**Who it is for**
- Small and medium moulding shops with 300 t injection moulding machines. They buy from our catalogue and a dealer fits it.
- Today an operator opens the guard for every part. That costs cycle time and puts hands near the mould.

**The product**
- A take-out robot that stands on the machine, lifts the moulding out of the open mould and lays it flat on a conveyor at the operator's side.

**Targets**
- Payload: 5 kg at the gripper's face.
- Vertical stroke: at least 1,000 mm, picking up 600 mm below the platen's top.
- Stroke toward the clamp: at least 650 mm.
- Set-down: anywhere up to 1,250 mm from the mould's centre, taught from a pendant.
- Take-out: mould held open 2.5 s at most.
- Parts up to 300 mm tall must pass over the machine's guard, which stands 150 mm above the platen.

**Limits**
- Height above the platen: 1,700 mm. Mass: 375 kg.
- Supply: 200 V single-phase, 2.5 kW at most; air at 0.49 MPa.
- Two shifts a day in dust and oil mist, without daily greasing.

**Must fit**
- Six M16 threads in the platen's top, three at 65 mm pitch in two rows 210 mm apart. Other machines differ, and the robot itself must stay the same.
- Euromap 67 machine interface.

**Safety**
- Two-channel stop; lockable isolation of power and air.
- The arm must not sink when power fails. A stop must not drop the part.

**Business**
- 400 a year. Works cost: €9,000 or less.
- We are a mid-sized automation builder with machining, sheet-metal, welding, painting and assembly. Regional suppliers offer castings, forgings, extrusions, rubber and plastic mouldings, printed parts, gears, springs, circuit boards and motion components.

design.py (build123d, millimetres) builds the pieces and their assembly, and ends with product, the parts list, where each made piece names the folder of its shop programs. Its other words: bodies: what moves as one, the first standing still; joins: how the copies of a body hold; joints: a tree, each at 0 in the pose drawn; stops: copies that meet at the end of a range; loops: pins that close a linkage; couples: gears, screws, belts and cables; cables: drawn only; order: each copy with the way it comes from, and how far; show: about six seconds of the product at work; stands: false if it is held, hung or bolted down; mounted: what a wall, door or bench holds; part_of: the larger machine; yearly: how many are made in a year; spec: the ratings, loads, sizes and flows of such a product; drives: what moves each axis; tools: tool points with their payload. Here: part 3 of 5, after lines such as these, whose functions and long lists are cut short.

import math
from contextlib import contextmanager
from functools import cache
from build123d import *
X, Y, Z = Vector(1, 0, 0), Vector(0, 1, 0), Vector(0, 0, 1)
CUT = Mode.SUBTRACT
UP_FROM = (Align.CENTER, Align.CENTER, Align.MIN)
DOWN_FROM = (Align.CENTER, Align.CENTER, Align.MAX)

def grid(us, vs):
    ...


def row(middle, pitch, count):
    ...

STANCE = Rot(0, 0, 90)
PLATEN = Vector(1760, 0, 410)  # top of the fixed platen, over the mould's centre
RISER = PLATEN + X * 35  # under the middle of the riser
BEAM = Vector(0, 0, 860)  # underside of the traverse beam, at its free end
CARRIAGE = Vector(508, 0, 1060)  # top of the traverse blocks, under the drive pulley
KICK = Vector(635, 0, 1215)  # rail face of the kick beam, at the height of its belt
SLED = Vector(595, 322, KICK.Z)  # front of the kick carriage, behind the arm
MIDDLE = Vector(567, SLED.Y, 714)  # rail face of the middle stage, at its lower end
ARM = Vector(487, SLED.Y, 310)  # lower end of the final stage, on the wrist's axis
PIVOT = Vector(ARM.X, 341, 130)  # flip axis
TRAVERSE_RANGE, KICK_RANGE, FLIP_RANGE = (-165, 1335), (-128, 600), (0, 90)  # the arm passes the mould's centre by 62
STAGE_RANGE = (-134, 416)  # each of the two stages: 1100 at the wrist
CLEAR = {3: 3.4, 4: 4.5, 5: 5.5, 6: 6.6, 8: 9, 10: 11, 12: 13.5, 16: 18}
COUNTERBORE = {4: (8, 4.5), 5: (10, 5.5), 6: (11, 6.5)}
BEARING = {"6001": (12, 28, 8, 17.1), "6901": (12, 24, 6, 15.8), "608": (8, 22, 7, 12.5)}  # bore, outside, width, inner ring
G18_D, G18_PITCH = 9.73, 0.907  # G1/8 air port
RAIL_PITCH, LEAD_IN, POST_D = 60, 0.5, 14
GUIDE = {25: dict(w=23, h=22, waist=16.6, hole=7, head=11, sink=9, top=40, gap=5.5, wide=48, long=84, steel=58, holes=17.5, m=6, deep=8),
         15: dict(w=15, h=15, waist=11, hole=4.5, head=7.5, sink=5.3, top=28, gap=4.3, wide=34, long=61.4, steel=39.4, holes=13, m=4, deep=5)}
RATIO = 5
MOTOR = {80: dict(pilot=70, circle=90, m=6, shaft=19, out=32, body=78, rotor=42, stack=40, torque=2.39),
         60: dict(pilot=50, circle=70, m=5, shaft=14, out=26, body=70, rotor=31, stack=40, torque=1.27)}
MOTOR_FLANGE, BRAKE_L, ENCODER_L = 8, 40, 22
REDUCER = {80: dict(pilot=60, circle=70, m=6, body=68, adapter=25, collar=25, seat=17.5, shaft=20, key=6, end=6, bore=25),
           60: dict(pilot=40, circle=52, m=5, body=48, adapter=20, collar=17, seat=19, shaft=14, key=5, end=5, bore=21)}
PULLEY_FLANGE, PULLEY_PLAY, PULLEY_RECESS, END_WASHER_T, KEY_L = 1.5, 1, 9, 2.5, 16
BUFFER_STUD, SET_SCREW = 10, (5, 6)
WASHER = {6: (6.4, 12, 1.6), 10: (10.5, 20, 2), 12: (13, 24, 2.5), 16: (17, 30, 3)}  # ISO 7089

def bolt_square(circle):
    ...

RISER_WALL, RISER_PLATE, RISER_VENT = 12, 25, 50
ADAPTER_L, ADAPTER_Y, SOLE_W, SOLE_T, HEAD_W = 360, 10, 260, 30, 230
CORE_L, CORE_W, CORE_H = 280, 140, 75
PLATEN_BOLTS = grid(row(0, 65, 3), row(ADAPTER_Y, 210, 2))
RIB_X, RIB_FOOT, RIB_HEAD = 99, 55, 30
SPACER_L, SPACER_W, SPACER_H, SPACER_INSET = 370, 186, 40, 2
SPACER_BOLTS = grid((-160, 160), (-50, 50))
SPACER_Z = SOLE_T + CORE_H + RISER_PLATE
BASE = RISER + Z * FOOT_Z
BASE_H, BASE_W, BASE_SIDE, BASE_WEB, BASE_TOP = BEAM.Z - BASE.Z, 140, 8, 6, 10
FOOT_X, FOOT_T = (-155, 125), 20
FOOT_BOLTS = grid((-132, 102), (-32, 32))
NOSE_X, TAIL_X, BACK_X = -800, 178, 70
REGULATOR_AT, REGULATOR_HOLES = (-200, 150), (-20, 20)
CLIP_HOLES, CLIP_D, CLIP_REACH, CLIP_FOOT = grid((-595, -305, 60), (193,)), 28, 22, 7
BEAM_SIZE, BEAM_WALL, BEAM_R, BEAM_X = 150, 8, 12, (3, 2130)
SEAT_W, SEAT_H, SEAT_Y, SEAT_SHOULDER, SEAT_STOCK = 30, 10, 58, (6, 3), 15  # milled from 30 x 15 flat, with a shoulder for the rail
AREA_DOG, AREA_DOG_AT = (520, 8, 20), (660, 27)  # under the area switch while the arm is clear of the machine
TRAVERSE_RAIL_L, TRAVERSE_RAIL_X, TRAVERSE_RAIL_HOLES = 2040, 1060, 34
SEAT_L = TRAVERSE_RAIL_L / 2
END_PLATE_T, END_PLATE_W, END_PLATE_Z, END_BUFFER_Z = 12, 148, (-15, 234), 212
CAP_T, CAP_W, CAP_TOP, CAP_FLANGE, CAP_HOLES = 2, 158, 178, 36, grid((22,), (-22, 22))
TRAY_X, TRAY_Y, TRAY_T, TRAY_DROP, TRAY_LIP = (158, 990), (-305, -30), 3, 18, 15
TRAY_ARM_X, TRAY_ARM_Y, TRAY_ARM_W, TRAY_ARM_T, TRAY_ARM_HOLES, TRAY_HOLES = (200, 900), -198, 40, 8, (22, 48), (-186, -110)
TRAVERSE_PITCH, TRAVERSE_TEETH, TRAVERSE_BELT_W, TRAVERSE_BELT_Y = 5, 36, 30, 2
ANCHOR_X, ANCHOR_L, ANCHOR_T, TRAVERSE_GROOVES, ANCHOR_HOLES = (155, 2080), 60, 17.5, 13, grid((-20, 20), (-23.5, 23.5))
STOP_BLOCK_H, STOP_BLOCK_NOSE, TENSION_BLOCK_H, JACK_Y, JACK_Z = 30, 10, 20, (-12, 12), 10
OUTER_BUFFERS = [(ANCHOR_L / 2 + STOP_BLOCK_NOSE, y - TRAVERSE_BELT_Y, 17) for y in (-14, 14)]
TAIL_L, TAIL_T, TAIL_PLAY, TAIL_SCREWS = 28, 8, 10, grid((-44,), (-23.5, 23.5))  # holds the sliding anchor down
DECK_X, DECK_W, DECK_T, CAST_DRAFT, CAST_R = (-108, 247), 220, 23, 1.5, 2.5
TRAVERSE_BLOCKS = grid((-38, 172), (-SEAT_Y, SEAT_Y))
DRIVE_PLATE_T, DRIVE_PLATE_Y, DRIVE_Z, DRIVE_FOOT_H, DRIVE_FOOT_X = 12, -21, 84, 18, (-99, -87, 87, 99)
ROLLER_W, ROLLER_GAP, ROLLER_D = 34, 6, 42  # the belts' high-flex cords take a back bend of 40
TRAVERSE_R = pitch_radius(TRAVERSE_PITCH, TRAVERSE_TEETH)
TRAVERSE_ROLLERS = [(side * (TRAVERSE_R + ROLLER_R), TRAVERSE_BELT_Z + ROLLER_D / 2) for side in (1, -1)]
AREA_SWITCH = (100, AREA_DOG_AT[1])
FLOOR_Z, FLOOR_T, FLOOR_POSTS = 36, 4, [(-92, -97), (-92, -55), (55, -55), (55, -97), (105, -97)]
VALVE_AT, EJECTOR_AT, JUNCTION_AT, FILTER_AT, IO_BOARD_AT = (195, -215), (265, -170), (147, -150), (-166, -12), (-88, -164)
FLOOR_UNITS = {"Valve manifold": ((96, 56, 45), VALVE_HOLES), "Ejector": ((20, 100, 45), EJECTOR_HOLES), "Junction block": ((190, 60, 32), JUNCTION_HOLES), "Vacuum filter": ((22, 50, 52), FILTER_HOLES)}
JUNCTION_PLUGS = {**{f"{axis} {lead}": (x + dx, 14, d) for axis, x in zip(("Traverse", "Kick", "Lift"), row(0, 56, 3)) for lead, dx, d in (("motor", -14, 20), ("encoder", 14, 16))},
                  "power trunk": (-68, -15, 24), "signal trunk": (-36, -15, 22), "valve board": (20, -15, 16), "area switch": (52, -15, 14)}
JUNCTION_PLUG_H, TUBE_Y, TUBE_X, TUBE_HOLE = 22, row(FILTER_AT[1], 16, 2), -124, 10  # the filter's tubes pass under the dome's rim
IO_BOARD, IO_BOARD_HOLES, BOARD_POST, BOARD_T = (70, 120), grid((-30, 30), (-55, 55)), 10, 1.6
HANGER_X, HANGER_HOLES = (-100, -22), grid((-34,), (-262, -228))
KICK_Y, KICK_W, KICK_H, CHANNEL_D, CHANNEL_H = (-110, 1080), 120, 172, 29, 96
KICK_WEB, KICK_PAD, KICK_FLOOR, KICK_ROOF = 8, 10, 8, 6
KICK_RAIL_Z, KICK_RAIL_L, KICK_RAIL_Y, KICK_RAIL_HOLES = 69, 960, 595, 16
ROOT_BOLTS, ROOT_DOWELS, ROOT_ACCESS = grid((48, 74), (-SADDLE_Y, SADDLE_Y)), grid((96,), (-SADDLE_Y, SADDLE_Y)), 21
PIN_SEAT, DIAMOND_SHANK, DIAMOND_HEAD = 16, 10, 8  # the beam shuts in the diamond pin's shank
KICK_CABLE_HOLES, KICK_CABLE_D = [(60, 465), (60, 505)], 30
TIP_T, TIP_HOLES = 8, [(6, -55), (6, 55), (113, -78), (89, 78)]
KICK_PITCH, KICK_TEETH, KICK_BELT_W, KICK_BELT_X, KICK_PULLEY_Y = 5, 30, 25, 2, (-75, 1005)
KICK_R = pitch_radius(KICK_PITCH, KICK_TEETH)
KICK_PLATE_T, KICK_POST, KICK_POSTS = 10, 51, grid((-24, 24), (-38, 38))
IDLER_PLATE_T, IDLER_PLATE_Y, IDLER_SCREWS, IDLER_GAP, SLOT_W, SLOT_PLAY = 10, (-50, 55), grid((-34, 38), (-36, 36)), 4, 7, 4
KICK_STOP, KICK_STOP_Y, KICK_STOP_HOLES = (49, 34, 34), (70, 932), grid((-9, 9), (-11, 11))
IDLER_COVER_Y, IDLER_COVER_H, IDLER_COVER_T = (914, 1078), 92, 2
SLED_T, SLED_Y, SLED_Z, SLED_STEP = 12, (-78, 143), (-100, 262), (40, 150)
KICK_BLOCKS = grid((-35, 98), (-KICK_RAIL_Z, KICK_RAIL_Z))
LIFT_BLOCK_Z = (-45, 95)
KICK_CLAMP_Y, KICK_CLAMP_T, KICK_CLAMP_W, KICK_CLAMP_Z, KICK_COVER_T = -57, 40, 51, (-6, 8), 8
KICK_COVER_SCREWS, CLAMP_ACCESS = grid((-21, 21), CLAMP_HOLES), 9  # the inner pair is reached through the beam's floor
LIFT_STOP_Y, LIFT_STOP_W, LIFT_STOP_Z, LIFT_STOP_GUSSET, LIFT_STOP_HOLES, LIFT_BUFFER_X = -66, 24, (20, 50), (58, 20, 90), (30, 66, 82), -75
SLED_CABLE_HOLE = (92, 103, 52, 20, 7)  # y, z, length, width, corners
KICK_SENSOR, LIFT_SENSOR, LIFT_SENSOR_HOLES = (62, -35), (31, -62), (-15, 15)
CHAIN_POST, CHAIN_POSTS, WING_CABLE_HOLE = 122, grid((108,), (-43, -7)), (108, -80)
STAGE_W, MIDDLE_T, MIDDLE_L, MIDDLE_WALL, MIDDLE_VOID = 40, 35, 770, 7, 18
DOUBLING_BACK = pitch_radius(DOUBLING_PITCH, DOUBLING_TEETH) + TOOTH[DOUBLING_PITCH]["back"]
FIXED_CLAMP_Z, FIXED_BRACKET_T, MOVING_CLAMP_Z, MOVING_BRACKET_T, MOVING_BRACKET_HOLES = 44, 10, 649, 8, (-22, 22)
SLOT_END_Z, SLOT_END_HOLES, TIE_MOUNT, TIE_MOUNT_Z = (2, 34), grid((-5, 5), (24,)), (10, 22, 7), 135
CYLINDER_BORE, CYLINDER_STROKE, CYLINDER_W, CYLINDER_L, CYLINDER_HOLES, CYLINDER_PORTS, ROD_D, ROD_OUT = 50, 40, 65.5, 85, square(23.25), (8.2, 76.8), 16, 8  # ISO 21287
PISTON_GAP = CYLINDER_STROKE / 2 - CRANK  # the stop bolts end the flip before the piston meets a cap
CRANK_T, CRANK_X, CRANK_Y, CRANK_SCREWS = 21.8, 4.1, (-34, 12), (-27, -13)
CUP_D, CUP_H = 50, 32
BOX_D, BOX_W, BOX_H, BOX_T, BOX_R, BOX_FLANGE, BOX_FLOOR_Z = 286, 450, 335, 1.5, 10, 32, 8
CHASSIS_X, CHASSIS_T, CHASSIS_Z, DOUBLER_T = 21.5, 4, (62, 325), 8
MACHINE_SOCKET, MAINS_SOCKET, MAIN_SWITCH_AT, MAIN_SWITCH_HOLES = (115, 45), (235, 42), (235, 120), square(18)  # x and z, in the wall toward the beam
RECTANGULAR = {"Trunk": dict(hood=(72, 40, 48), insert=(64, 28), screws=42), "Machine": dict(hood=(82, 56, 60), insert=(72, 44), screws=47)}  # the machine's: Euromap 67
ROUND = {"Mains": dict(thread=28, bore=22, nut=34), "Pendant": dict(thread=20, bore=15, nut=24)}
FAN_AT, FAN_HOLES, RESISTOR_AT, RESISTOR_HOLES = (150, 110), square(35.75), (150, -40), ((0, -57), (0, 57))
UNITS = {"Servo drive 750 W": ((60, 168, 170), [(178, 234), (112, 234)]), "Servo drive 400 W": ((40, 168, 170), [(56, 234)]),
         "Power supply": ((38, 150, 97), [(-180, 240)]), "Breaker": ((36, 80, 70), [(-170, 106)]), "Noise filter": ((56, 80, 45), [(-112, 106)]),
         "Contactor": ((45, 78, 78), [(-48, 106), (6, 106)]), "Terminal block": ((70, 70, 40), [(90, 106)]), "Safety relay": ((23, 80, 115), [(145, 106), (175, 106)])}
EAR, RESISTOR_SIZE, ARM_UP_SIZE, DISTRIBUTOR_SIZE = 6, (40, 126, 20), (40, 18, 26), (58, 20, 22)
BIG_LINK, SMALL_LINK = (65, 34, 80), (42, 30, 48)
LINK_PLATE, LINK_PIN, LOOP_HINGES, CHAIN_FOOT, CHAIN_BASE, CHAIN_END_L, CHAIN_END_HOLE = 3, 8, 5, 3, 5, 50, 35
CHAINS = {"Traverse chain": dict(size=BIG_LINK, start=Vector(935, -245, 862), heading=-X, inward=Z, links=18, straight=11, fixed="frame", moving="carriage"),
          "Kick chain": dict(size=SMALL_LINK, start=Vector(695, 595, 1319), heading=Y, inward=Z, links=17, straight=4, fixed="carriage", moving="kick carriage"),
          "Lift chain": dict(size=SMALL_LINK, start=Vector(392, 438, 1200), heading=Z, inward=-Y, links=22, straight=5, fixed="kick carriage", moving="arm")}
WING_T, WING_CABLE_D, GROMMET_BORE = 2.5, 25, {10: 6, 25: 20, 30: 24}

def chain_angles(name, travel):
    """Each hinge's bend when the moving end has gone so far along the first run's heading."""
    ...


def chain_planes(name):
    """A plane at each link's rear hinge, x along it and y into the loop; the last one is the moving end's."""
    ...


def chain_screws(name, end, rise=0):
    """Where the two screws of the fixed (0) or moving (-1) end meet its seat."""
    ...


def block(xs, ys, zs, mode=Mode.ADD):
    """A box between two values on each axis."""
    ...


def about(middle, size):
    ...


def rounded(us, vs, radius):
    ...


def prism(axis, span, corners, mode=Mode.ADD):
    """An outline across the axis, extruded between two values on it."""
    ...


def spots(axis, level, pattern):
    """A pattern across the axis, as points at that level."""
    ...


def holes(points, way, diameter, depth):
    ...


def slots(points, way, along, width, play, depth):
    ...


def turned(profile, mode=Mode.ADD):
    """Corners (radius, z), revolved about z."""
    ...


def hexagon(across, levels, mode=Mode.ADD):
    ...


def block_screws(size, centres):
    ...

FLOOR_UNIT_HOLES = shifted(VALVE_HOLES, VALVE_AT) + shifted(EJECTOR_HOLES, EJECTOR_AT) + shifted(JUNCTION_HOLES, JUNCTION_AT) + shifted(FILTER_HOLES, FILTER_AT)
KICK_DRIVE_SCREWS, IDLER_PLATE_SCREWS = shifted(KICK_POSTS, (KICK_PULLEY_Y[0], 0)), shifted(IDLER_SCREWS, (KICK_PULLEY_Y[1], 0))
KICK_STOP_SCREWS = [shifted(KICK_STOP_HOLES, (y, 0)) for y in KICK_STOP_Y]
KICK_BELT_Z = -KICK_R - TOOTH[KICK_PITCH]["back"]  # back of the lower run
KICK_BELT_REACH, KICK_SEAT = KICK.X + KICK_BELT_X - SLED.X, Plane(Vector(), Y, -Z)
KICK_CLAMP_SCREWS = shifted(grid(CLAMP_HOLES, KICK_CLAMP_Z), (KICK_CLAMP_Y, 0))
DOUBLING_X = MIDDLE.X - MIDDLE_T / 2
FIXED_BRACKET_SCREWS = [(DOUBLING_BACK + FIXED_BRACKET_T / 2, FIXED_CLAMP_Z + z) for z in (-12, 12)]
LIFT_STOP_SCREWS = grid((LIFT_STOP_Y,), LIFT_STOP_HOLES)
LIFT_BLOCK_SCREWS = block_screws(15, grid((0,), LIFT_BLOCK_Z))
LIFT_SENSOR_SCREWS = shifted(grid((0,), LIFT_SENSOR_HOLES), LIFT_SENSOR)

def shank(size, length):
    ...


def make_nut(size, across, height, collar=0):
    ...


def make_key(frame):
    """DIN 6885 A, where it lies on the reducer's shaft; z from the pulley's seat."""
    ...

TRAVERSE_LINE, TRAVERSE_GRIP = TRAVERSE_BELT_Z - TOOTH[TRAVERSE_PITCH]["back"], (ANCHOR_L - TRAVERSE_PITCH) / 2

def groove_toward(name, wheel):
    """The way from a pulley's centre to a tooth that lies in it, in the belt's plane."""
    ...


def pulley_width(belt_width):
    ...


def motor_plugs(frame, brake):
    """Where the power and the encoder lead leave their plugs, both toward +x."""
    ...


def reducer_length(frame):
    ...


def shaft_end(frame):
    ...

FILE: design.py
def make_reducer_output(frame):
    unit, end = REDUCER[frame], shaft_end(frame)
    shaft, collar, carrier, back = unit["shaft"] / 2, unit["collar"] / 2, frame * 0.375 - 1, 16.05 - unit["body"]
    with BuildPart() as output:
        turned([(0, end), (shaft - 0.5, end), (shaft, end - 0.5), (shaft, unit["seat"]), (collar, unit["seat"]), (collar, -14.05), (carrier, -14.05), (carrier, back), (6, back), (6, -20), (0, -20)])
        holes([(0, 0, end)], -Z, unit["end"], 16)
        add(Pos(0, 0, unit["seat"]) * make_key(frame), mode=CUT)
    return output.part


def make_reducer_input(frame):
    unit, end = REDUCER[frame], -reducer_length(frame)
    hub, top = unit["bore"] / 2 + 3, 11.95 - unit["body"]
    with BuildPart() as sun:
        turned([(0, -21), (5.5, -21), (5.5, top), (hub, top), (hub, end + 4), (0, end + 4)])
        holes([(0, 0, end)], Z, MOTOR[frame]["shaft"], MOTOR[frame]["out"] + 1)
    return sun.part


# ---- Bought parts: cable chains; x along the link from its rear hinge, y into the loop ----
def chain_cheeks(size, outer, hinge, until):
    """A pair of side plates, round about a hinge: the outer ones have holes, the inner ones pins."""
    _, height, width = size
    for side in (-1, 1):
        face = width / 2 if outer else width / 2 - LINK_PLATE - 0.2
        span = sorted((side * face, side * (face - LINK_PLATE)))
        block((hinge, until), about(0, height), span)
        with Locations((hinge, 0, span[0])):
            Cylinder(height / 2, LINK_PLATE, align=UP_FROM)
        with Locations(Plane((hinge, 0, side * (width / 2 - LINK_PLATE - 0.2)), z_dir=Z * side)):
            Cylinder(LINK_PIN / 2 + (0.1 if outer else 0), LINK_PLATE + 0.2, align=UP_FROM, mode=CUT if outer else Mode.ADD)


def make_chain_link(size):
    pitch, height, width = size
    middle = about(pitch / 2, pitch - height - 4)
    with BuildPart() as link:
        chain_cheeks(size, True, 0, middle[1])
        chain_cheeks(size, False, pitch, middle[0])
        for side in (-1, 1):
            block(middle, about(0, height), (side * width / 2, side * (width / 2 - 2 * LINK_PLATE)))
        block((3, pitch - 3), (-height / 2, 2 - height / 2), about(0, width - 4 * LINK_PLATE - 1))  # lid
        block(middle, (-height / 2, 2 - height / 2), about(0, width))
        block(middle, (height / 2 - 2.5, height / 2), about(0, width))  # crossbar
    return link.part


def make_chain_end(size, moving):
    _, height, width = size
    way, seat = 1 if moving else -1, -height / 2 - CHAIN_FOOT
    with BuildPart() as end:
        chain_cheeks(size, moving, 0, way * CHAIN_END_L)
        block((way * (height / 2 + 4), way * CHAIN_END_L), (seat, seat + CHAIN_BASE), about(0, width))
        holes([(way * CHAIN_END_HOLE, seat, side * (width / 2 - 13)) for side in (-1, 1)], Y, CLEAR[5], CHAIN_BASE)
        slots([(way * CHAIN_END_L, seat, z) for z in row(0, 8, width // 10)], Y, X, 3, 10, CHAIN_BASE)  # comb for the cable ties
    return end.part


def make_cable_clip():
    with BuildPart() as clip:
        with Locations(Plane((CLIP_REACH, 0, CLIP_D / 2 + CLIP_FOOT), z_dir=Y)):
            Cylinder(CLIP_D / 2 + 1.5, 12)
            Cylinder(CLIP_D / 2, 12, mode=CUT)
        block((-7, CLIP_REACH + 5), about(0, 12), (0, CLIP_FOOT))
        holes([(0, 0, 0)], Z, CLEAR[5], CLIP_FOOT)
    return clip.part


def make_tie_mount():
    with BuildPart() as mount:
        prism(Z, (0, TIE_MOUNT[2]), rounded(about(0, TIE_MOUNT[0]), about(0, TIE_MOUNT[1]), 2))
        block(about(0, TIE_MOUNT[0]), about(0, 9), (3, TIE_MOUNT[2]), CUT)
        Hole(CLEAR[4] / 2)
    return mount.part


# ---- Bought parts: air ----
BORE_SPAN, ROD_THREAD = (14, 71), 17  # in the cylinder, from its rod end
ELBOWS = {4: dict(thread=5, stud=4, hexagon=8, body=10, axis=11, reach=17), 6: dict(thread=G18_D, stud=6, hexagon=13, body=12.8, axis=14, reach=21)}
REED_Z, REED = (20, 65), (4, 4, 22)


def make_cylinder_barrel():
    half = CYLINDER_W / 2
    with BuildPart() as barrel:
        prism(Z, (0, CYLINDER_L), rounded((-half, half), (-half, half), 6))
        holes([(0, 0, BORE_SPAN[0])], Z, CYLINDER_BORE, BORE_SPAN[1] - BORE_SPAN[0])
        holes([(0, 0, 0)], Z, ROD_D + 0.1, BORE_SPAN[0])
        holes(spots(Z, 0, CYLINDER_HOLES), Z, CLEAR[6], CYLINDER_L)
        holes(spots(X, -half, grid((0,), CYLINDER_PORTS)), X, G18_D, 7)
        holes(spots(X, -half, grid((0,), CYLINDER_PORTS)), X, 4, 13)
        holes([(12 - half, 0, CYLINDER_PORTS[0])], Z, 3, CYLINDER_PORTS[1] - CYLINDER_PORTS[0])
        for x in (-6, 6):  # switch grooves
            for side in (-1, 1):
                block(about(x, REED[0]), (side * half, side * (half - REED[1])), (0, CYLINDER_L), CUT)
    return barrel.part


def make_cylinder_rod():
    low, top, end, piston = BORE_SPAN[0] + CYLINDER_STROKE - PISTON_GAP, BORE_SPAN[1] - PISTON_GAP, -ROD_OUT - PISTON_GAP, CYLINDER_BORE / 2 - 0.05
    with BuildPart() as rod:
        turned([(0, end), (ROD_D / 2, end), (ROD_D / 2, low), (piston, low), (piston, top), (0, top)])
        holes([(0, 0, end)], Z, 10, ROD_THREAD)
    return rod.part


def make_reed_switch():
    with BuildPart() as switch:
        Box(*REED)
    return switch.part


def make_elbow(tube):
    size = ELBOWS[tube]
    with BuildPart() as elbow:
        turned(shank(size["thread"], size["stud"]) + [(size["body"] / 2 - 1, 0), (size["body"] / 2 - 1, size["axis"]), (0, size["axis"])])
        hexagon(size["hexagon"], (0, 4))
        with Locations(Plane((-size["body"] / 2, 0, size["axis"]), z_dir=X)):
            Cylinder(size["body"] / 2, size["reach"] + size["body"] / 2, align=UP_FROM)
        holes([(size["reach"], 0, size["axis"])], -X, tube + 0.2, size["reach"] - 4)
        holes([(size["reach"], 0, size["axis"])], -X, tube / 2, size["reach"] + 1)
        holes([(0, 0, size["axis"])], -Z, tube / 2, size["axis"] + size["stud"])
    return elbow.part


def make_cup_fitting():
    with BuildPart() as fitting:
        turned([(0, 7.5), (4.3, 7.5), (G18_D / 2, 7), (G18_D / 2, 0), (6, 0), (6, -19), (8, -19), (7, -23), (0, -23)])  # a barb holds the cup
        hexagon(17, (-8, 0))
        Hole(1.75)
    return fitting.part


def make_suction_cup():
    with BuildPart() as cup:
        turned([(6, -8), (10, -8), (10, -19, 3), (20, -25, 10), (CUP_D / 2, 1 - CUP_H), (CUP_D / 2 - 1, -CUP_H), (18, -27, 8), (8, -24), (8, -19), (6, -19)])
    return cup.part


def make_flat_unit(size, pattern, foot=EAR, ribs=0):
    """A unit that stands on z = 0 on a foot with screw holes, with so many grooves between its stations or fins."""
    # Its ports, plugs and terminals are left undrawn, and leads end on its faces
    length, width, height = size
    along_x = pattern[0][0] != pattern[1][0]
    span = math.dist(*pattern) - 10
    xs, ys = about(0, span if along_x else length), about(0, width if along_x else span)
    with BuildPart() as unit:
        Box(length, width, foot, align=UP_FROM)
        prism(Z, (0, height), rounded(xs, ys, 2))
        for x in row(0, (xs[1] - xs[0]) / (ribs + 1), ribs):
            block(about(x, 1.5), ys, (height - min(12, height / 4), height), CUT)
        holes(spots(Z, 0, pattern), Z, CLEAR[4], foot)
    return unit.part


def make_junction_block():
    size, pattern = FLOOR_UNITS["Junction block"]
    with BuildPart() as unit:
        add(make_flat_unit(size, pattern))
        for x, y, diameter in JUNCTION_PLUGS.values():
            with Locations((x, y, size[2])):
                Cylinder(diameter / 2, JUNCTION_PLUG_H / 2, align=UP_FROM)  # socket and locking ring
                Cylinder(diameter / 2 - 2, JUNCTION_PLUG_H, align=UP_FROM)
    return unit.part


def make_box_unit(name):
    (width, height, depth), _ = UNITS[name]
    return make_flat_unit((width, height, depth), grid((0,), about(0, height - 2 * EAR)), 3, width // 14)


REGULATOR_AXIS, REGULATOR_PORTS = (0, -32, 42), (-56, 20)  # across, down from the screws, off the base; inlet and outlet


def make_filter_regulator():
    _, down, out = REGULATOR_AXIS
    with BuildPart() as regulator:
        block((-28, 28), (down - 18, 8), (0, 3))
        block((-20, 20), about(down, 36), (0, out + 20))
        with Locations(Plane((0, down, out), z_dir=Y)):
            Cylinder(15, 52, align=UP_FROM)  # knob
            Cylinder(18, 85, align=DOWN_FROM)  # bowl
            Cylinder(5, 102, align=DOWN_FROM)  # drain
        with Locations((0, down, out + 20)):
            Cylinder(17, 14, align=UP_FROM)  # gauge
        holes(spots(Z, 0, grid(REGULATOR_HOLES, (0,))), Z, CLEAR[5], 3)
        block((REGULATOR_PORTS[0], -20), about(down, 32), about(out, 36))  # shut-off valve, which vents the robot
        with Locations(Plane((-38, down, out), z_dir=Y)):
            Cylinder(13, 28, align=UP_FROM)
            Box(26, 6, 42, align=UP_FROM)
        holes([(-38, down + 35, out - 3)], Z, 7, 6)  # for a padlock
        holes([(REGULATOR_PORTS[0], down, out)], X, 8.2, REGULATOR_PORTS[1] - REGULATOR_PORTS[0])
    return regulator.part


# ---- Bought parts: electrics ----
PROXIMITY_L, FAN, GLAND_L, BOX_SPACER = 65, (80, 25), 16, (4.3, 8, CHASSIS_X - BOX_T)
MAIN_SWITCH, SWITCH_PLATE, SWITCH_SEAT, LUG_T, LUG_END, PLUG_END = (43, 29.6), (48, 5), 2.5, 0.8, (18.3, 0, 2.45), (26, 0, 27)


def make_proximity_switch():
    with BuildPart() as switch:
        turned([(0, 0), (3.6, 0), (4, 0.4), (4, PROXIMITY_L - 6), (3, PROXIMITY_L - 6), (3, PROXIMITY_L), (0, PROXIMITY_L)])
    return switch.part


def contact_block(name, levels, mode=Mode.ADD):
    """It is keyed by one cut corner."""
    u, v = [size / 2 for size in RECTANGULAR[name]["insert"]]
    prism(Z, levels, [(-u, -v, 3), (u, -v, 3), (u, v - 6), (u - 6, v), (-u, v, 3)], mode)


def make_rectangular_socket(name):
    unit = RECTANGULAR[name]
    with BuildPart() as socket:
        prism(Z, (0, 4), rounded(about(0, 2 * unit["screws"] + 12), about(0, unit["hood"][1]), 4))
        contact_block(name, (-14, 20))
        holes(spots(Z, 0, grid(about(0, 2 * unit["screws"]), (0,))), Z, CLEAR[4], 4)
    return socket.part


def rectangular_hood(name, glands, way, diameter):
    length, width, height = RECTANGULAR[name]["hood"]
    with BuildPart() as plug:
        prism(Z, (4, height), rounded(about(0, length), about(0, width), 6))
        contact_block(name, (4, 20), CUT)
        with Locations(*[Plane(point, z_dir=way) for point in glands]):
            Cylinder(diameter / 2, GLAND_L, align=UP_FROM)
    return plug.part


TRUNK_GLANDS = [Vector(RECTANGULAR["Trunk"]["hood"][0] / 2, y, 34) for y in (-10, 10)]
MACHINE_GLAND = Vector(0, RECTANGULAR["Machine"]["hood"][1] / 2, 40)


def make_trunk_plug():
    return rectangular_hood("Trunk", TRUNK_GLANDS, X, 19)


def make_machine_plug():
    return rectangular_hood("Machine", [MACHINE_GLAND], Y, 28)


def make_grommet(hole, panel):
    r, bore, back = hole / 2, GROMMET_BORE[hole], -panel - 0.2
    with BuildPart() as grommet:
        turned([(bore / 2, 1.7), (r + 1.5, 1.7, 1), (r + 1.5, 0.2), (r, 0.2), (r, back), (r + 0.7, back), (r - 0.3, back - 1.5), (bore / 2, back - 1.5)])
    return grommet.part


def make_edge_trim(xs, ys, radius, panel):
    """A rubber strip round the edge of a window."""
    with BuildPart() as trim:
        for grow, levels, mode in ((2, (0.2, 1.7), Mode.ADD), (0, (-panel - 0.2, 0.2), Mode.ADD), (0.7, (-panel - 1.7, -panel - 0.2), Mode.ADD), (-1.5, (-panel - 2, 2), CUT)):
            prism(Z, levels, rounded((xs[0] - grow, xs[1] + grow), (ys[0] - grow, ys[1] + grow), radius + grow), mode)
    return trim.part


def make_earth_lug():
    with BuildPart() as lug:
        Cylinder(4.25, LUG_T, align=UP_FROM)
        block((0, 9), about(0, 3.4), (0, LUG_T))
        with Locations(Plane(LUG_END, z_dir=-X)):
            Cylinder(LUG_END[2], 10.5, align=UP_FROM)
        Hole(2.15)
    return lug.part


def make_main_switch_body():
    size, depth = MAIN_SWITCH
    with BuildPart() as body:
        prism(Z, (-BOX_T - depth, -BOX_T), rounded(about(0, size), about(0, size), 4))
        holes([(0, 0, -BOX_T)], -Z, 6, 8)
        holes(spots(Z, -BOX_T, MAIN_SWITCH_HOLES), -Z, 4, 12)
    return body.part


def make_main_switch_plate():
    size, thick = SWITCH_PLATE
    with BuildPart() as plate:
        prism(Z, (0, thick), rounded(about(0, size), about(0, size), 3))
        Hole(3)
        holes(spots(Z, 0, MAIN_SWITCH_HOLES), Z, CLEAR[4], thick)
        holes(spots(Z, SWITCH_SEAT, MAIN_SWITCH_HOLES), Z, 8.2, thick)
    return plate.part


def make_main_switch_knob():
    seat = SWITCH_PLATE[1] + 0.1
    with BuildPart() as knob:
        turned([(0, -7), (2.9, -7), (2.9, seat), (14.5, seat), (14.5, seat + 3, 1), (0, seat + 3)])
        prism(Z, (seat + 3, seat + 20), rounded(about(0, 8), about(0, 34), 3.5))
        holes([(-4, 0, seat + 12)], X, 8, 8)  # for a padlock
    return knob.part


def socket_key(name, mode):
    block(about(ROUND[name]["bore"] / 2, 4), about(0, 3), (5, 16), mode)


def make_round_plug(name):
    bore = ROUND[name]["bore"] / 2
    with BuildPart() as plug:
        turned([(0, 5), (bore, 5), (bore, 16), (bore + 3, 16), (bore + 3, 38, 4), (0, 38)])
        with Locations(Plane(PLUG_END, z_dir=-X)):
            Cylinder(bore * 0.8, PLUG_END[0], align=UP_FROM)  # cord grip
        socket_key(name, CUT)
    return plug.part


def make_round_socket(name):
    r, bore = ROUND[name]["thread"] / 2, ROUND[name]["bore"] / 2
    with BuildPart() as socket:
        turned([(0, -16), (r - 1, -16), (r, -15), (r, 0), (r + 4, 0), (r + 4, 3), (r, 3), (r, 16), (bore, 16), (bore, 5), (0, 5)])
        socket_key(name, Mode.ADD)
    return socket.part


def make_socket_nut(name):
    return make_nut(ROUND[name]["thread"], ROUND[name]["nut"], 4)


def make_pendant():
    """It is drawn from the end of its cord grip; the back, with the magnets, looks toward -x."""
    width, height, depth, grip = 150, 240, 40, 20
    with BuildPart() as pendant:
        prism(X, about(0, depth), rounded(about(0, width), (-grip - height, -grip), 12))
        prism(X, (depth / 2 - 1, depth / 2), rounded(about(0, width - 24), (-grip - 125, -grip - 15), 3), CUT)  # screen
        Cylinder(8, grip, align=DOWN_FROM)
        with Locations(Plane((depth / 2, 0, -grip - 185), z_dir=X)):
            Cylinder(18, 24, align=UP_FROM)  # stop button
    return pendant.part


def make_fan():
    size, depth = FAN
    with BuildPart() as fan:
        prism(Z, (0, depth), rounded(about(0, size), about(0, size), 4))
        Hole(38)
        holes(spots(Z, 0, FAN_HOLES), Z, 4.3, depth)
        Cylinder(17.5, depth - 1, align=UP_FROM)
        with PolarLocations(27, 4):
            Box(24, 4, 3, align=UP_FROM)
        with Locations((0, 0, depth / 2 + 1)), PolarLocations(26, 7):
            Box(20, 22, 1.2, rotation=(40, 0, 0))
    return fan.part


# ---- Where each copy sits, on which body, and in what order it is fitted ----
PLACES, BODIES, JOINS, JOINTS, COUPLES, DRIVES, LOOPS, STEPS = {}, {"frame": []}, [], [], [], [], [], [[]]
SCREW_STANDARD = {"Cap screw": "ISO4762", "Button screw": "ISO7380", "Hex bolt": "ISO4017", "Nut": "ISO4032", "Washer": "ISO7089", "Dowel": "ISO2338",
                  "Set screw": "ISO4026", "Thin nut": "ISO4035", "Lock nut": "ISO7040"}
LOCKED, PATCHED, DRY = ", thread lock", ", nylon patch", ""  # the whole robot shakes; thread lock would crack ABS and PC, and insulate an earth stud
# The studs of the axles, the rod fork, the cup stems and the buffers get thread lock too, which their names leave out


def at(point, z=Z, x=None):
    return Plane(point, x or (Y if abs(z.X) > 0.9 else X), z).location


def each(datum, points, z=Z, x=None):
    return [at(datum + point, z, x) for point in points]


def place(name, body, places):
    """Copies of a piece on a body; gives their names."""
    places, known = places if isinstance(places, list) else [places], PLACES.setdefault(name, [])
    names = [f"{name}-{len(known) + k + 1}" for k in range(len(places))]
    known += places
    BODIES.setdefault(body, []).extend(names)
    return names

def copies(name, part):
    return [STANCE * place * part for place in PLACES[name]]


def placed(vector):
    """A point or a direction in the robot's stance."""
    return [round(value, 6) + 0 for value in (STANCE * Pos(vector)).position]


def step(names, *moves):
    """The copies come in by these moves, read from their place outward."""
    way = {"path": [placed(move) for move in moves]} if len(moves) > 1 else {"from": placed(moves[0].normalized()), "travel": moves[0].length} if moves else {}
    STEPS[-1].append({"put": names, **way})
    return names


def fit(name, body, places, *moves):
    return step(place(name, body, places), *moves)


def thread_in(names):
    STEPS[-1].append({"put": names, "in_place": "threaded"})
    return names


@contextmanager
def bench(name, *moves):
    """What is built aside, and then fitted as one."""
    STEPS.append([])
    yield
    steps = STEPS.pop()
    STEPS[-1].append({"group": name, "steps": steps})
    step(["@" + name], *moves)


def join(how, these, those):
    JOINS.extend([a, b, how] for a in these for b in those)


def screws(size, length, body, datum, points, out, kind="Cap screw", washers=False, then=(), lock=LOCKED):
    """Screws whose heads, or washers, bear on these points and look outward."""
    if washers:
        fit(f"Washer M{size}", body, each(datum, points, out), out * 10, *then)
        datum = datum + out * WASHER[size][2]
    return fit(f"{kind} M{size}x{length}{lock}", body, each(datum, points, out), out * (length + 1), *then)


def nuts(size, body, datum, points, out, *then):
    return fit(f"Nut M{size}", body, each(datum, points, out), out * 12, *then)


def grommets(hole, panel, body, datum, points, out):
    fit(f"Grommet {hole}x{panel}", body, each(datum, points, out), out * 12)


def joint(name, kind, on, moves, point, axis, span=None, **more):
    JOINTS.append({"name": name, "type": kind, "on": on, "moves": moves, "at": placed(point), "axis": placed(axis), **({"range": list(span)} if span else {}), **more})


def guide_rails(name, size, count, body, centres, up, along, length):
    rails = fit(name, body, each(Vector(), centres, up, along), up * 40)
    seat = up * (GUIDE[size]["h"] - GUIDE[size]["sink"])
    screws(GUIDE[size]["m"], length, body, seat, [centre + along * u for centre in centres for u in row(0, RAIL_PITCH, count)], up)
    return rails


def wheel_on_bearings(name, body, host, bearing, face, axis, seats, across=None, hinge=None):
    """A roller or idler with a ball bearing pressed into each end; seats: where the two stand along it."""
    wheel = fit(name, body, at(face, axis, across))
    bore, _, width, _ = BEARING[bearing]
    for seat, side in zip(seats, (-1, 1)):
        if side > 0:
            fit(f"Spacer sleeve {bore}x{seats[1] - seats[0] - width}", host, at(face + axis * (seats[0] + width), axis), axis * 40)
        outer = place(f"Bearing {bearing} outer ring", body, at(face + axis * seat, axis))
        step(outer + place(f"Bearing {bearing} inner ring", host, at(face + axis * seat, axis)), axis * side * 25)
        join("press", outer, wheel)
    joint(body, "hinge", host, body, face, hinge or axis)
    return wheel


def belt_rollers(axis_name, host, faces, out):
    rollers = []
    for k, face in enumerate(faces):
        body, second = f"{axis_name.lower()} roller {k + 1}", ROLLER_W - ROLLER_GAP - BEARING["6001"][2]
        fit("Roller axle", host, at(face, out), out * 20)
        with bench(body, out * 50):
            rollers += wheel_on_bearings("Belt roller", body, host, "6001", face + out * ROLLER_GAP, out, (0, second))
        fit("Axle washer", host, at(face + out * ROLLER_W, out), out * 20)
        screws(5, 12, host, face, [out * (ROLLER_W + END_WASHER_T)], out)
    return rollers


def servo_drive(axis_name, host, frame, face, out, plugs, groove, plate, belt_width, brake=False, heads="Cap screw"):
    """Reducer, pulley and motor on a drive plate; face: the middle of the reducer's mounting face."""
    unit, name = REDUCER[frame], axis_name.lower()
    pulley_body, rotor_body, rear, seat = f"{name} pulley", f"{name} rotor", face - out * reducer_length(frame), face + out * unit["seat"]
    output, sun = place(f"Reducer {frame} output", pulley_body, at(face, out, groove)), place(f"Reducer {frame} input", rotor_body, at(face, out, plugs))
    step(place(f"Reducer {frame} housing", host, at(face, out, plugs)) + output + sun, out * -150)
    screws(unit["m"], 20, host, face, [Plane(Vector(), plugs, out).from_local_coords((u, v, plate)) for u, v in bolt_square(unit["circle"])], out, heads)
    fit(f"Key {unit['key']}x{KEY_L}", pulley_body, at(seat, out, groove), groove * 8, out * 40)
    pulley = fit(f"{axis_name} pulley", pulley_body, at(seat, out, groove), out * 40)
    washer = seat + out * (pulley_width(belt_width) - PULLEY_RECESS)
    fit(f"End washer {frame}", pulley_body, at(washer, out), out * 20)
    screws(unit["end"], 16, pulley_body, washer, [out * END_WASHER_T], out)
    fixed = [place(f"{axis_name} motor {part}", host, at(rear, out, plugs))[0] for part in ["housing", "stator", "encoder"] + ["brake"] * brake]
    rotor = place(f"{axis_name} motor rotor", rotor_body, at(rear, out, plugs))
    step(fixed + rotor, out * -60)
    join("clamp", sun, rotor)
    screws(MOTOR[frame]["m"], 20, host, rear, [Plane(Vector(), plugs, out).from_local_coords((u, v, -MOTOR_FLANGE)) for u, v in bolt_square(MOTOR[frame]["circle"])], -out)
    joint(pulley_body, "hinge", host, pulley_body, face, out)
    joint(rotor_body, "hinge", host, rotor_body, face, out)
    COUPLES.append({"follows": rotor_body, "drive": pulley_body, "ratio": RATIO, "between": sun + output, "unit": True})
    MOTOR_LEADS[axis_name] = [Plane(rear, plugs, out).from_local_coords(plug) for plug in motor_plugs(frame, brake)]
    return pulley, [fixed[1], rotor[0]]


def servo_axis(name, motor, frame, radius, speed, **more):
    force = MOTOR[frame]["torque"] * RATIO * REDUCER_EFFICIENCY / radius * 1000
    DRIVES.append({"joint": name, "by": motor, "rated": round(force), "peak": round(3 * force), "speed": speed, **more})


def on_belt(follows, drive, wheel, other, belt, **more):
    COUPLES.append({"follows": follows, "drive": drive, "between": [wheel, other], "belt": belt, **more})


def omega_drive(name, host, pulley, rollers, belt, plane, radius):
    """The pulley climbs along a belt that is fast at both ends; the rollers run on its back."""
    bight = thread_in(place(f"{belt} bight", host, plane.location))[0]
    on_belt(f"{name} pulley", name, pulley[0], belt + "-1", bight, ratio=-math.degrees(1 / radius))
    for k, wheel in enumerate(rollers):
        COUPLES.append({"follows": f"{name} roller {k + 1}", "drive": name, "between": [wheel, belt + "-1"], "friction": True})


def chain_end(name, end, sheet):
    """A chain's bracket, screwed into its seat or bolted through a sheet."""
    chain, plane, role = CHAINS[name], chain_planes(name)[end], "moving" if end else "fixed"
    fit(f"{CHAIN_SIZES[chain['size']]} chain {role} end", chain[role], plane.location, plane.y_dir * 45)
    screws(5, 16 if sheet else 12, chain[role], Vector(), chain_screws(name, end, CHAIN_BASE), plane.y_dir)
    if sheet:
        nuts(5, chain[role], Vector(), chain_screws(name, end, -sheet), -plane.y_dir)


def chain_links(name):
    chain, planes = CHAINS[name], chain_planes(name)
    host = chain["fixed"]
    for k, (plane, bend) in enumerate(zip(planes, chain_angles(name, 0))):
        body = f"{name.lower()} {k + 1}"
        thread_in(place(f"{CHAIN_SIZES[chain['size']]} chain link", body, plane.location))  # each link snaps into the last
        joint(body, "hinge", host, body, plane.origin, plane.z_dir, (-bend - (8 if k else 2), 180 / LOOP_HINGES - bend), limp=True)
        host = body
    LOOPS.append({"between": [host, chain["moving"]], "at": placed(planes[-1].origin), "axis": placed(planes[-1].z_dir)})


MOTOR_LEADS, REDUCER_EFFICIENCY, CHAIN_SIZES = {}, 0.95, {BIG_LINK: "Large", SMALL_LINK: "Small"}
joint("traverse", "slide", "frame", "carriage", CARRIAGE, X, TRAVERSE_RANGE)
joint("kick", "slide", "carriage", "kick carriage", SLED, Y, KICK_RANGE)
joint("lift", "slide", "kick carriage", "middle stage", MIDDLE, Z, STAGE_RANGE, after={"flip": FLIP_RANGE[1]})  # the tool passes the beam only upright; the controller waits for the reed switch
joint("telescope", "slide", "middle stage", "arm", ARM, Z, STAGE_RANGE)
joint("flip", "hinge", "arm", "tool", PIVOT, X, FLIP_RANGE)


# Riser
def welded_box(lower, upper, side, end, datum, length, width, height, middle=0):
    """Two plates with four walls between them; the datum is the top of the lower plate."""
    sides = fit(side, "frame", each(datum, spots(Z, 0, grid((0,), about(middle, width - RISER_WALL)))), Z * 100)
    ends = [fit(end, "frame", at(datum + (x, middle, 0), Z, Y), Z * 100)[0] for x in about(0, length - RISER_WALL)]
    join("weld", sides + ends, lower + fit(upper, "frame", at(datum + Z * height), Z * 50))
    join("weld", sides, ends)


sole = fit("Sole plate", "frame", at(PLATEN))
welded_box(sole, "Head plate", "Adapter side", "Adapter end", RISER + Z * SOLE_T, CORE_L, CORE_W, CORE_H, ADAPTER_Y)
for k, side in enumerate((-1, 1)):
    ribs = fit("Adapter rib", "frame", each(PLATEN, spots(Z, SOLE_T, grid((-RIB_X, RIB_X), (ADAPTER_Y + side * CORE_W / 2,))), Z, X * side), Y * side * 70)
    join("weld", ribs, sole + ["Head plate-1", f"Adapter side-{k + 1}"])
PLATEN_SCREWS = []
for side in (-1, 1):
    bolts = [point for point in spots(Z, SOLE_T, PLATEN_BOLTS) if point.Y * side > 0]
    PLATEN_SCREWS += screws(16, 60, "frame", PLATEN, bolts, Z, "Hex bolt", True, [Y * side * 60])
with bench("spacer", Z * 50):
    welded_box(fit("Spacer bottom", "frame", at(RISER + Z * SPACER_Z)), "Spacer top", "Spacer side", "Spacer end", RISER + Z * (SPACER_Z + RISER_PLATE),
               SPACER_L - 2 * SPACER_INSET, SPACER_W - 2 * SPACER_INSET, SPACER_H)
for side in (-1, 1):
    screws(12, 45, "frame", RISER, [point for point in spots(Z, SOLE_T + CORE_H, SPACER_BOLTS) if point.X * side > 0], -Z, "Hex bolt", True, [X * side * 60])

# Base and traverse beam, welded as one
with bench("traverse frame", Z * 50):
    foot = fit("Foot plate", "frame", at(BASE))
    webs = fit("Base belly", "frame", at(BASE), Z * 250) + fit("Base back", "frame", at(BASE + X * BACK_X), Z * 250)
    cheeks = fit("Base front", "frame", at(BASE + Y * (BASE_W / 2 - BASE_SIDE)), Y * 50) + fit("Base rear", "frame", at(BASE - Y * BASE_W / 2), Y * -50)
    top = fit("Base top", "frame", at(BASE + Z * (BASE_H - BASE_TOP)), Z * 50)
    beam = fit("Traverse beam", "frame", at(BEAM), Z * 50)
    join("weld", webs + cheeks, foot + top)
    join("weld", webs, cheeks)
    seats = [fit("Rail seat", "frame", at(BEAM + (x, side * SEAT_Y, BEAM_SIZE), Z, X * side), Z * 50)[0] for side in (-1, 1) for x in row(TRAVERSE_RAIL_X, SEAT_L, 2)]
    join("weld", top + seats + fit("Area dog", "frame", at(BEAM + (*AREA_DOG_AT, BEAM_SIZE)), Z * 50) + fit("End plate", "frame", at(BEAM + X * BEAM_X[1]), X * 50), beam)
for side in (-1, 1):
    screws(16, 40, "frame", BASE, [point for point in spots(Z, FOOT_T, FOOT_BOLTS) if point.X * side > 0], Z, "Hex bolt", True, [X * side * 250])

# Traverse guides, belt anchors and carriage
guide_rails("Traverse rail", 25, TRAVERSE_RAIL_HOLES, "frame", [BEAM + (TRAVERSE_RAIL_X, y, BEAM_SIZE + SEAT_H) for y in (-SEAT_Y, SEAT_Y)], Z, X, 20)
for x in sorted({x for x, _ in TRAVERSE_BLOCKS}, reverse=True):
    fit("Traverse block", "carriage", each(CARRIAGE, spots(Z, -GUIDE[25]["top"], grid((x,), (-SEAT_Y, SEAT_Y)))), X * -760)
ANCHORS = [BEAM + (x, TRAVERSE_BELT_Y, BEAM_SIZE + ANCHOR_T) for x in ANCHOR_X]
fit("Fixed anchor", "frame", at(ANCHORS[0]), Z * 60)
fit("Sliding anchor", "frame", at(ANCHORS[1]), Z * 100)
fit("Traverse belt", "frame", at((0, TRAVERSE_BELT_Y, CARRIAGE.Z + TRAVERSE_LINE), -Y), Z * 100)
for name, anchor, height, length in zip(("Stop block", "Tension block"), ANCHORS, (STOP_BLOCK_H, TENSION_BLOCK_H), (50, 30)):
    fit(name, "frame", at(anchor), Z * 100)
    screws(6, length, "frame", anchor, spots(Z, height - COUNTERBORE[6][1], ANCHOR_HOLES), Z)
nuts(8, "frame", ANCHORS[1], spots(X, ANCHOR_L / 2, grid(JACK_Y, (JACK_Z,))), X)
screws(8, 50, "frame", ANCHORS[1], spots(X, BEAM_X[1] + END_PLATE_T - ANCHOR_X[1], grid(JACK_Y, (JACK_Z,))), X, "Hex bolt", lock=DRY)
screws(6, 16, "frame", ANCHORS[1], spots(Z, TAIL_T - ANCHOR_T, TAIL_SCREWS), Z, washers=True)
fit("Buffer 25x40", "frame", each(ANCHORS[0], OUTER_BUFFERS, X), X * 20)
fit("Buffer 40x40", "frame", at(BEAM + (BEAM_X[1], 0, END_BUFFER_Z), -X), X * -20)
fit("Traverse carriage", "carriage", at(CARRIAGE), Z * 150)
screws(6, 30, "carriage", CARRIAGE, spots(Z, DECK_T, block_screws(25, TRAVERSE_BLOCKS)), Z)
AREA_EYE = CARRIAGE + (*AREA_SWITCH, BEAM.Z + BEAM_SIZE + AREA_DOG[2] + 2 - CARRIAGE.Z)
fit("Proximity switch", "carriage", at(AREA_EYE), Z * 70)
fit("Thin nut M8x1", "carriage", each(CARRIAGE, spots(Z, DECK_T, [AREA_SWITCH]), Z), Z * 20)

# Floor of the dome, with the valves
fit("Floor post", "carriage", each(CARRIAGE, spots(Z, DECK_T, FLOOR_POSTS)), Z * 30)
FLOOR = CARRIAGE + Z * (FLOOR_Z + FLOOR_T)
with bench("dome floor", Z * 100):
    fit("Dome floor", "carriage", at(CARRIAGE))
    fit("Floor trim", "carriage", at(FLOOR), Z * 12)
    grommets(TUBE_HOLE, FLOOR_T, "carriage", FLOOR, spots(Z, 0, grid((TUBE_X,), TUBE_Y)), Z)
    fit("Chain hanger", "carriage", at(CARRIAGE), Z * -30)
    screws(5, 12, "carriage", FLOOR, spots(Z, 0, HANGER_HOLES), Z)
    for name, point in (("Valve manifold", VALVE_AT), ("Ejector", EJECTOR_AT), ("Junction block", JUNCTION_AT), ("Vacuum filter", FILTER_AT)):
        fit(name, "carriage", at(FLOOR + point), Z * 60)
    screws(4, 10, "carriage", FLOOR, spots(Z, EAR, FLOOR_UNIT_HOLES), Z, lock=PATCHED)
    fit("Standoff", "carriage", each(FLOOR + IO_BOARD_AT, spots(Z, 0, IO_BOARD_HOLES)), Z * 20)
    fit("Valve board", "carriage", at(FLOOR + IO_BOARD_AT + Z * BOARD_POST), Z * 40)
    screws(3, 6, "carriage", FLOOR + IO_BOARD_AT, spots(Z, BOARD_POST + BOARD_T, IO_BOARD_HOLES), Z, "Button screw")
screws(6, 30, "carriage", FLOOR, spots(Z, 0, FLOOR_POSTS), Z)

# Traverse drive
TRAVERSE_PLANE = Plane(CARRIAGE + Y * TRAVERSE_BELT_Y, X, -Y)


def across(plane, way):
    return plane.x_dir * way.X + plane.y_dir * way.Y


with bench("traverse drive", Z * 200):
    fit("Traverse drive plate", "carriage", at(CARRIAGE + Y * DRIVE_PLATE_Y))
    pulley, motor = servo_drive("Traverse", "carriage", 80, CARRIAGE + (0, DRIVE_PLATE_Y - DRIVE_PLATE_T, DRIVE_Z), Y, Z,
                                across(TRAVERSE_PLANE, groove_toward("Traverse belt bight", 2)), DRIVE_PLATE_T, TRAVERSE_BELT_W)
    rollers = belt_rollers("Traverse", "carriage", [CARRIAGE + point for point in spots(Y, DRIVE_PLATE_Y, TRAVERSE_ROLLERS)], Y)
screws(6, 35, "carriage", CARRIAGE, spots(Z, DECK_T + DRIVE_FOOT_H, grid(DRIVE_FOOT_X, (DRIVE_PLATE_Y - DRIVE_PLATE_T / 2,))), Z)
omega_drive("traverse", "carriage", pulley, rollers, "Traverse belt", TRAVERSE_PLANE, TRAVERSE_R)
servo_axis("traverse", motor, 80, TRAVERSE_R, 1800)

# End cap and chain tray
fit("Cap post", "frame", each(BEAM, spots(Z, BEAM_SIZE, CAP_HOLES)), Z * 50)
fit("End cap", "frame", at(BEAM), X * -60)
screws(6, 40, "frame", BEAM, spots(Z, CAP_TOP + CAP_T, CAP_HOLES), Z, "Button screw")
screws(6, 12, "frame", BEAM, spots(Z, -CAP_T, CAP_HOLES), -Z, "Button screw")
fit("Tray arm", "frame", each(BEAM, [X * x for x in TRAY_ARM_X]), Y * -30)
screws(8, 16, "frame", BEAM, spots(Y, -BEAM_SIZE / 2 - TRAY_ARM_T, grid(TRAY_ARM_X, TRAY_ARM_HOLES)), -Y)
fit("Chain tray", "frame", at(BEAM), Z * -40)
screws(6, 12, "frame", BEAM, spots(Z, -TRAY_DROP - TRAY_T, grid(TRAY_ARM_X, TRAY_HOLES)), -Z, "Button screw")

# Kick beam with its drive and carriage
KICK_PLANE, WEB = Plane(KICK + X * KICK_BELT_X, Y, X), KICK + X * CHANNEL_D
for name, point in zip(("Dowel 8x24", "Diamond pin"), spots(Z, -KICK_H / 2 - PIN_SEAT, ROOT_DOWELS)):
    join("press", fit(name, "carriage", at(KICK + point), Z * 30), ["Traverse carriage-1"])


def kick_stop(y, side):
    fit("Kick stop", "carriage", at(WEB + Y * y, Z * side), X * -60)
    fit("Buffer 30x30", "carriage", at(KICK + (KICK_BELT_X, y + side * KICK_STOP[1] / 2, 0), Y * side), Y * side * 15, X * -60)


with bench("kick axis", Z * 200):
    fit("Kick beam", "carriage", at(KICK))
    grommets(KICK_CABLE_D, KICK_ROOF, "carriage", KICK, spots(Z, KICK_H / 2, KICK_CABLE_HOLES), Z)
    guide_rails("Kick rail", 15, KICK_RAIL_HOLES, "carriage", [KICK + (0, KICK_RAIL_Y, z) for z in (-KICK_RAIL_Z, KICK_RAIL_Z)], -X, Y, 20)
    fit("Kick post", "carriage", each(WEB, spots(X, 0, KICK_DRIVE_SCREWS), -X), X * -60)
    face = WEB + (-KICK_POST, KICK_PULLEY_Y[0], 0)
    with bench("kick drive", X * -100):
        fit("Kick drive plate", "carriage", at(face))
        pulley, motor = servo_drive("Kick", "carriage", 60, face - X * KICK_PLATE_T, X, Z, across(KICK_PLANE, groove_toward("Kick belt", 0)), KICK_PLATE_T, KICK_BELT_W)
    screws(6, 70, "carriage", face, spots(X, -KICK_PLATE_T, KICK_POSTS), -X)
    kick_stop(KICK_STOP_Y[0], 1)
    screws(5, 55, "carriage", WEB, spots(X, -KICK_STOP[0], KICK_STOP_SCREWS[0]), -X)
    kick_stop(KICK_STOP_Y[1], -1)
    face = WEB + (-IDLER_PLATE_T, KICK_PULLEY_Y[1], 0)
    with bench("kick idler", X * -80):
        fit("Idler plate", "carriage", at(WEB + Y * KICK_PULLEY_Y[1]))
        fit(f"Spacer sleeve 12x{IDLER_GAP}", "carriage", at(face, -X), X * -20)
        with bench("kick idler pulley", X * -40):
            idler = wheel_on_bearings("Kick idler", "kick idler", "carriage", "6901", face - X * 2, -X, (2, 18), across(KICK_PLANE, groove_toward("Kick belt", 1)), X)
        fit(f"Spacer sleeve 12x{IDLER_GAP}", "carriage", at(face - X * (30 - IDLER_GAP), -X), X * -20)
        fit("Shoulder screw 12x30", "carriage", at(face, -X), X * -50)
    screws(6, 20, "carriage", face, spots(X, 0, IDLER_SCREWS), -X, washers=True)
    belt = thread_in(place("Kick belt", "carriage", KICK_PLANE.location))[0]
    clamp = SLED + (KICK_BELT_REACH, KICK_CLAMP_Y, KICK_BELT_Z)  # it is shut on the belt before the carriage comes
    fit("Kick clamp", "kick carriage", at(clamp), Z * 4.5, X * -70)
    fit("Kick clamp cover", "kick carriage", at(clamp), Z * -3, X * -70)
    screws(4, 16, "kick carriage", clamp, spots(Z, -KICK_COVER_T, KICK_COVER_SCREWS), -Z, then=[Z * -60])
    with bench("kick carriage", Y * 900):
        fit("Kick carriage", "kick carriage", at(SLED))
        fit("Lift block", "kick carriage", each(SLED, spots(X, -GUIDE[15]["top"], grid((0,), LIFT_BLOCK_Z)), X, Z), X * -40)
        screws(4, 12, "kick carriage", SLED, spots(X, SLED_T - COUNTERBORE[4][1], LIFT_BLOCK_SCREWS), X)
        fit("Lift stop", "kick carriage", at(SLED + Y * LIFT_STOP_Y), X * -40)
        fit("Chain post", "kick carriage", each(SLED, spots(X, 0, CHAIN_POSTS), -X), X * -30)
        screws(6, 16, "kick carriage", SLED, spots(X, SLED_T - COUNTERBORE[6][1], LIFT_STOP_SCREWS + CHAIN_POSTS), X)
        fit("Window trim", "kick carriage", at(SLED + (0, *SLED_CABLE_HOLE[:2]), -X), X * -20)
        fit("Kick block", "kick carriage", each(SLED, spots(X, KICK.X - SLED.X, KICK_BLOCKS), -X, Y), X * 40)
        screws(4, 16, "kick carriage", SLED, spots(X, 0, block_screws(15, KICK_BLOCKS)), -X)
        fit("Fixed bracket", "kick carriage", at(SLED + (0, DOUBLING_BACK, FIXED_CLAMP_Z)), X * -40)
        screws(5, 20, "kick carriage", SLED, spots(X, SLED_T, FIXED_BRACKET_SCREWS), X, "Button screw")
    screws(6, 25, "kick carriage", SLED, spots(X, 0, KICK_CLAMP_SCREWS), -X)
    for z, side in zip(LIFT_STOP_Z, (-1, 1)):
        fit("Buffer 25x40", "kick carriage", at(SLED + (LIFT_BUFFER_X, LIFT_STOP_Y, z), Z * side), Z * side * 30)
    fit("Tip plate", "carriage", at(KICK + Y * KICK_Y[1]), Y * 30)
    screws(5, 16, "carriage", KICK, spots(Y, KICK_Y[1] + TIP_T, TIP_HOLES), Y)
    screws(5, 40, "carriage", KICK, [(CHANNEL_D - IDLER_PLATE_T / 2, KICK_Y[1] + TIP_T, 0)], Y)
    fit("Idler cover", "carriage", at(WEB - X * KICK_STOP[0]), X * -30)
    screws(5, 60, "carriage", WEB, spots(X, -KICK_STOP[0] - IDLER_COVER_T, KICK_STOP_SCREWS[1]), -X)
screws(10, 30, "carriage", KICK, spots(Z, KICK_FLOOR - KICK_H / 2, ROOT_BOLTS), Z, washers=True, then=[Z * KICK_H])
on_belt("kick pulley", "kick", pulley[0], "Kick clamp-1", belt, ratio=math.degrees(1 / KICK_R))
on_belt("kick idler", "kick pulley", idler[0], pulley[0], belt)
servo_axis("kick", motor, 60, KICK_R, 1500)
KICK_EYE = SLED + (WEB.X - KICK_STOP[0] - IDLER_COVER_T - 1 - SLED.X, *KICK_SENSOR)
fit("Proximity switch", "kick carriage", at(KICK_EYE, -X), X * -70)
fit("Thin nut M8x1", "kick carriage", each(SLED, spots(X, 0, [KICK_SENSOR]), -X), X * -55)
fit("Arm-up switch", "kick carriage", at(SLED + (0, *LIFT_SENSOR), -X, Z), X * -40)
screws(4, 16, "kick carriage", SLED, spots(X, -EAR, LIFT_SENSOR_SCREWS), -X)

# Telescopic arm and wrist, fed into the lift blocks from below
DOUBLING_PLANE, STAGE_FRONT = Plane((DOUBLING_X, MIDDLE.Y, MIDDLE.Z), Y, X), MIDDLE - X * MIDDLE_T


def crank_pin(diameter, length, centre, out):
    """A hardened pin through both cranks, held by a set screw in each."""
    fit(f"Hardened pin {diameter:.0f}x{length}", "tool", at(centre - X * length / 2, X), X * (length + 5))
    screws(*SET_SCREW, "tool", centre + out * (diameter / 2 + SET_SCREW[1]), [X * x for x in about(0, 2 * CRANK_X + CRANK_T)], out, "Set screw", then=[out * 10])
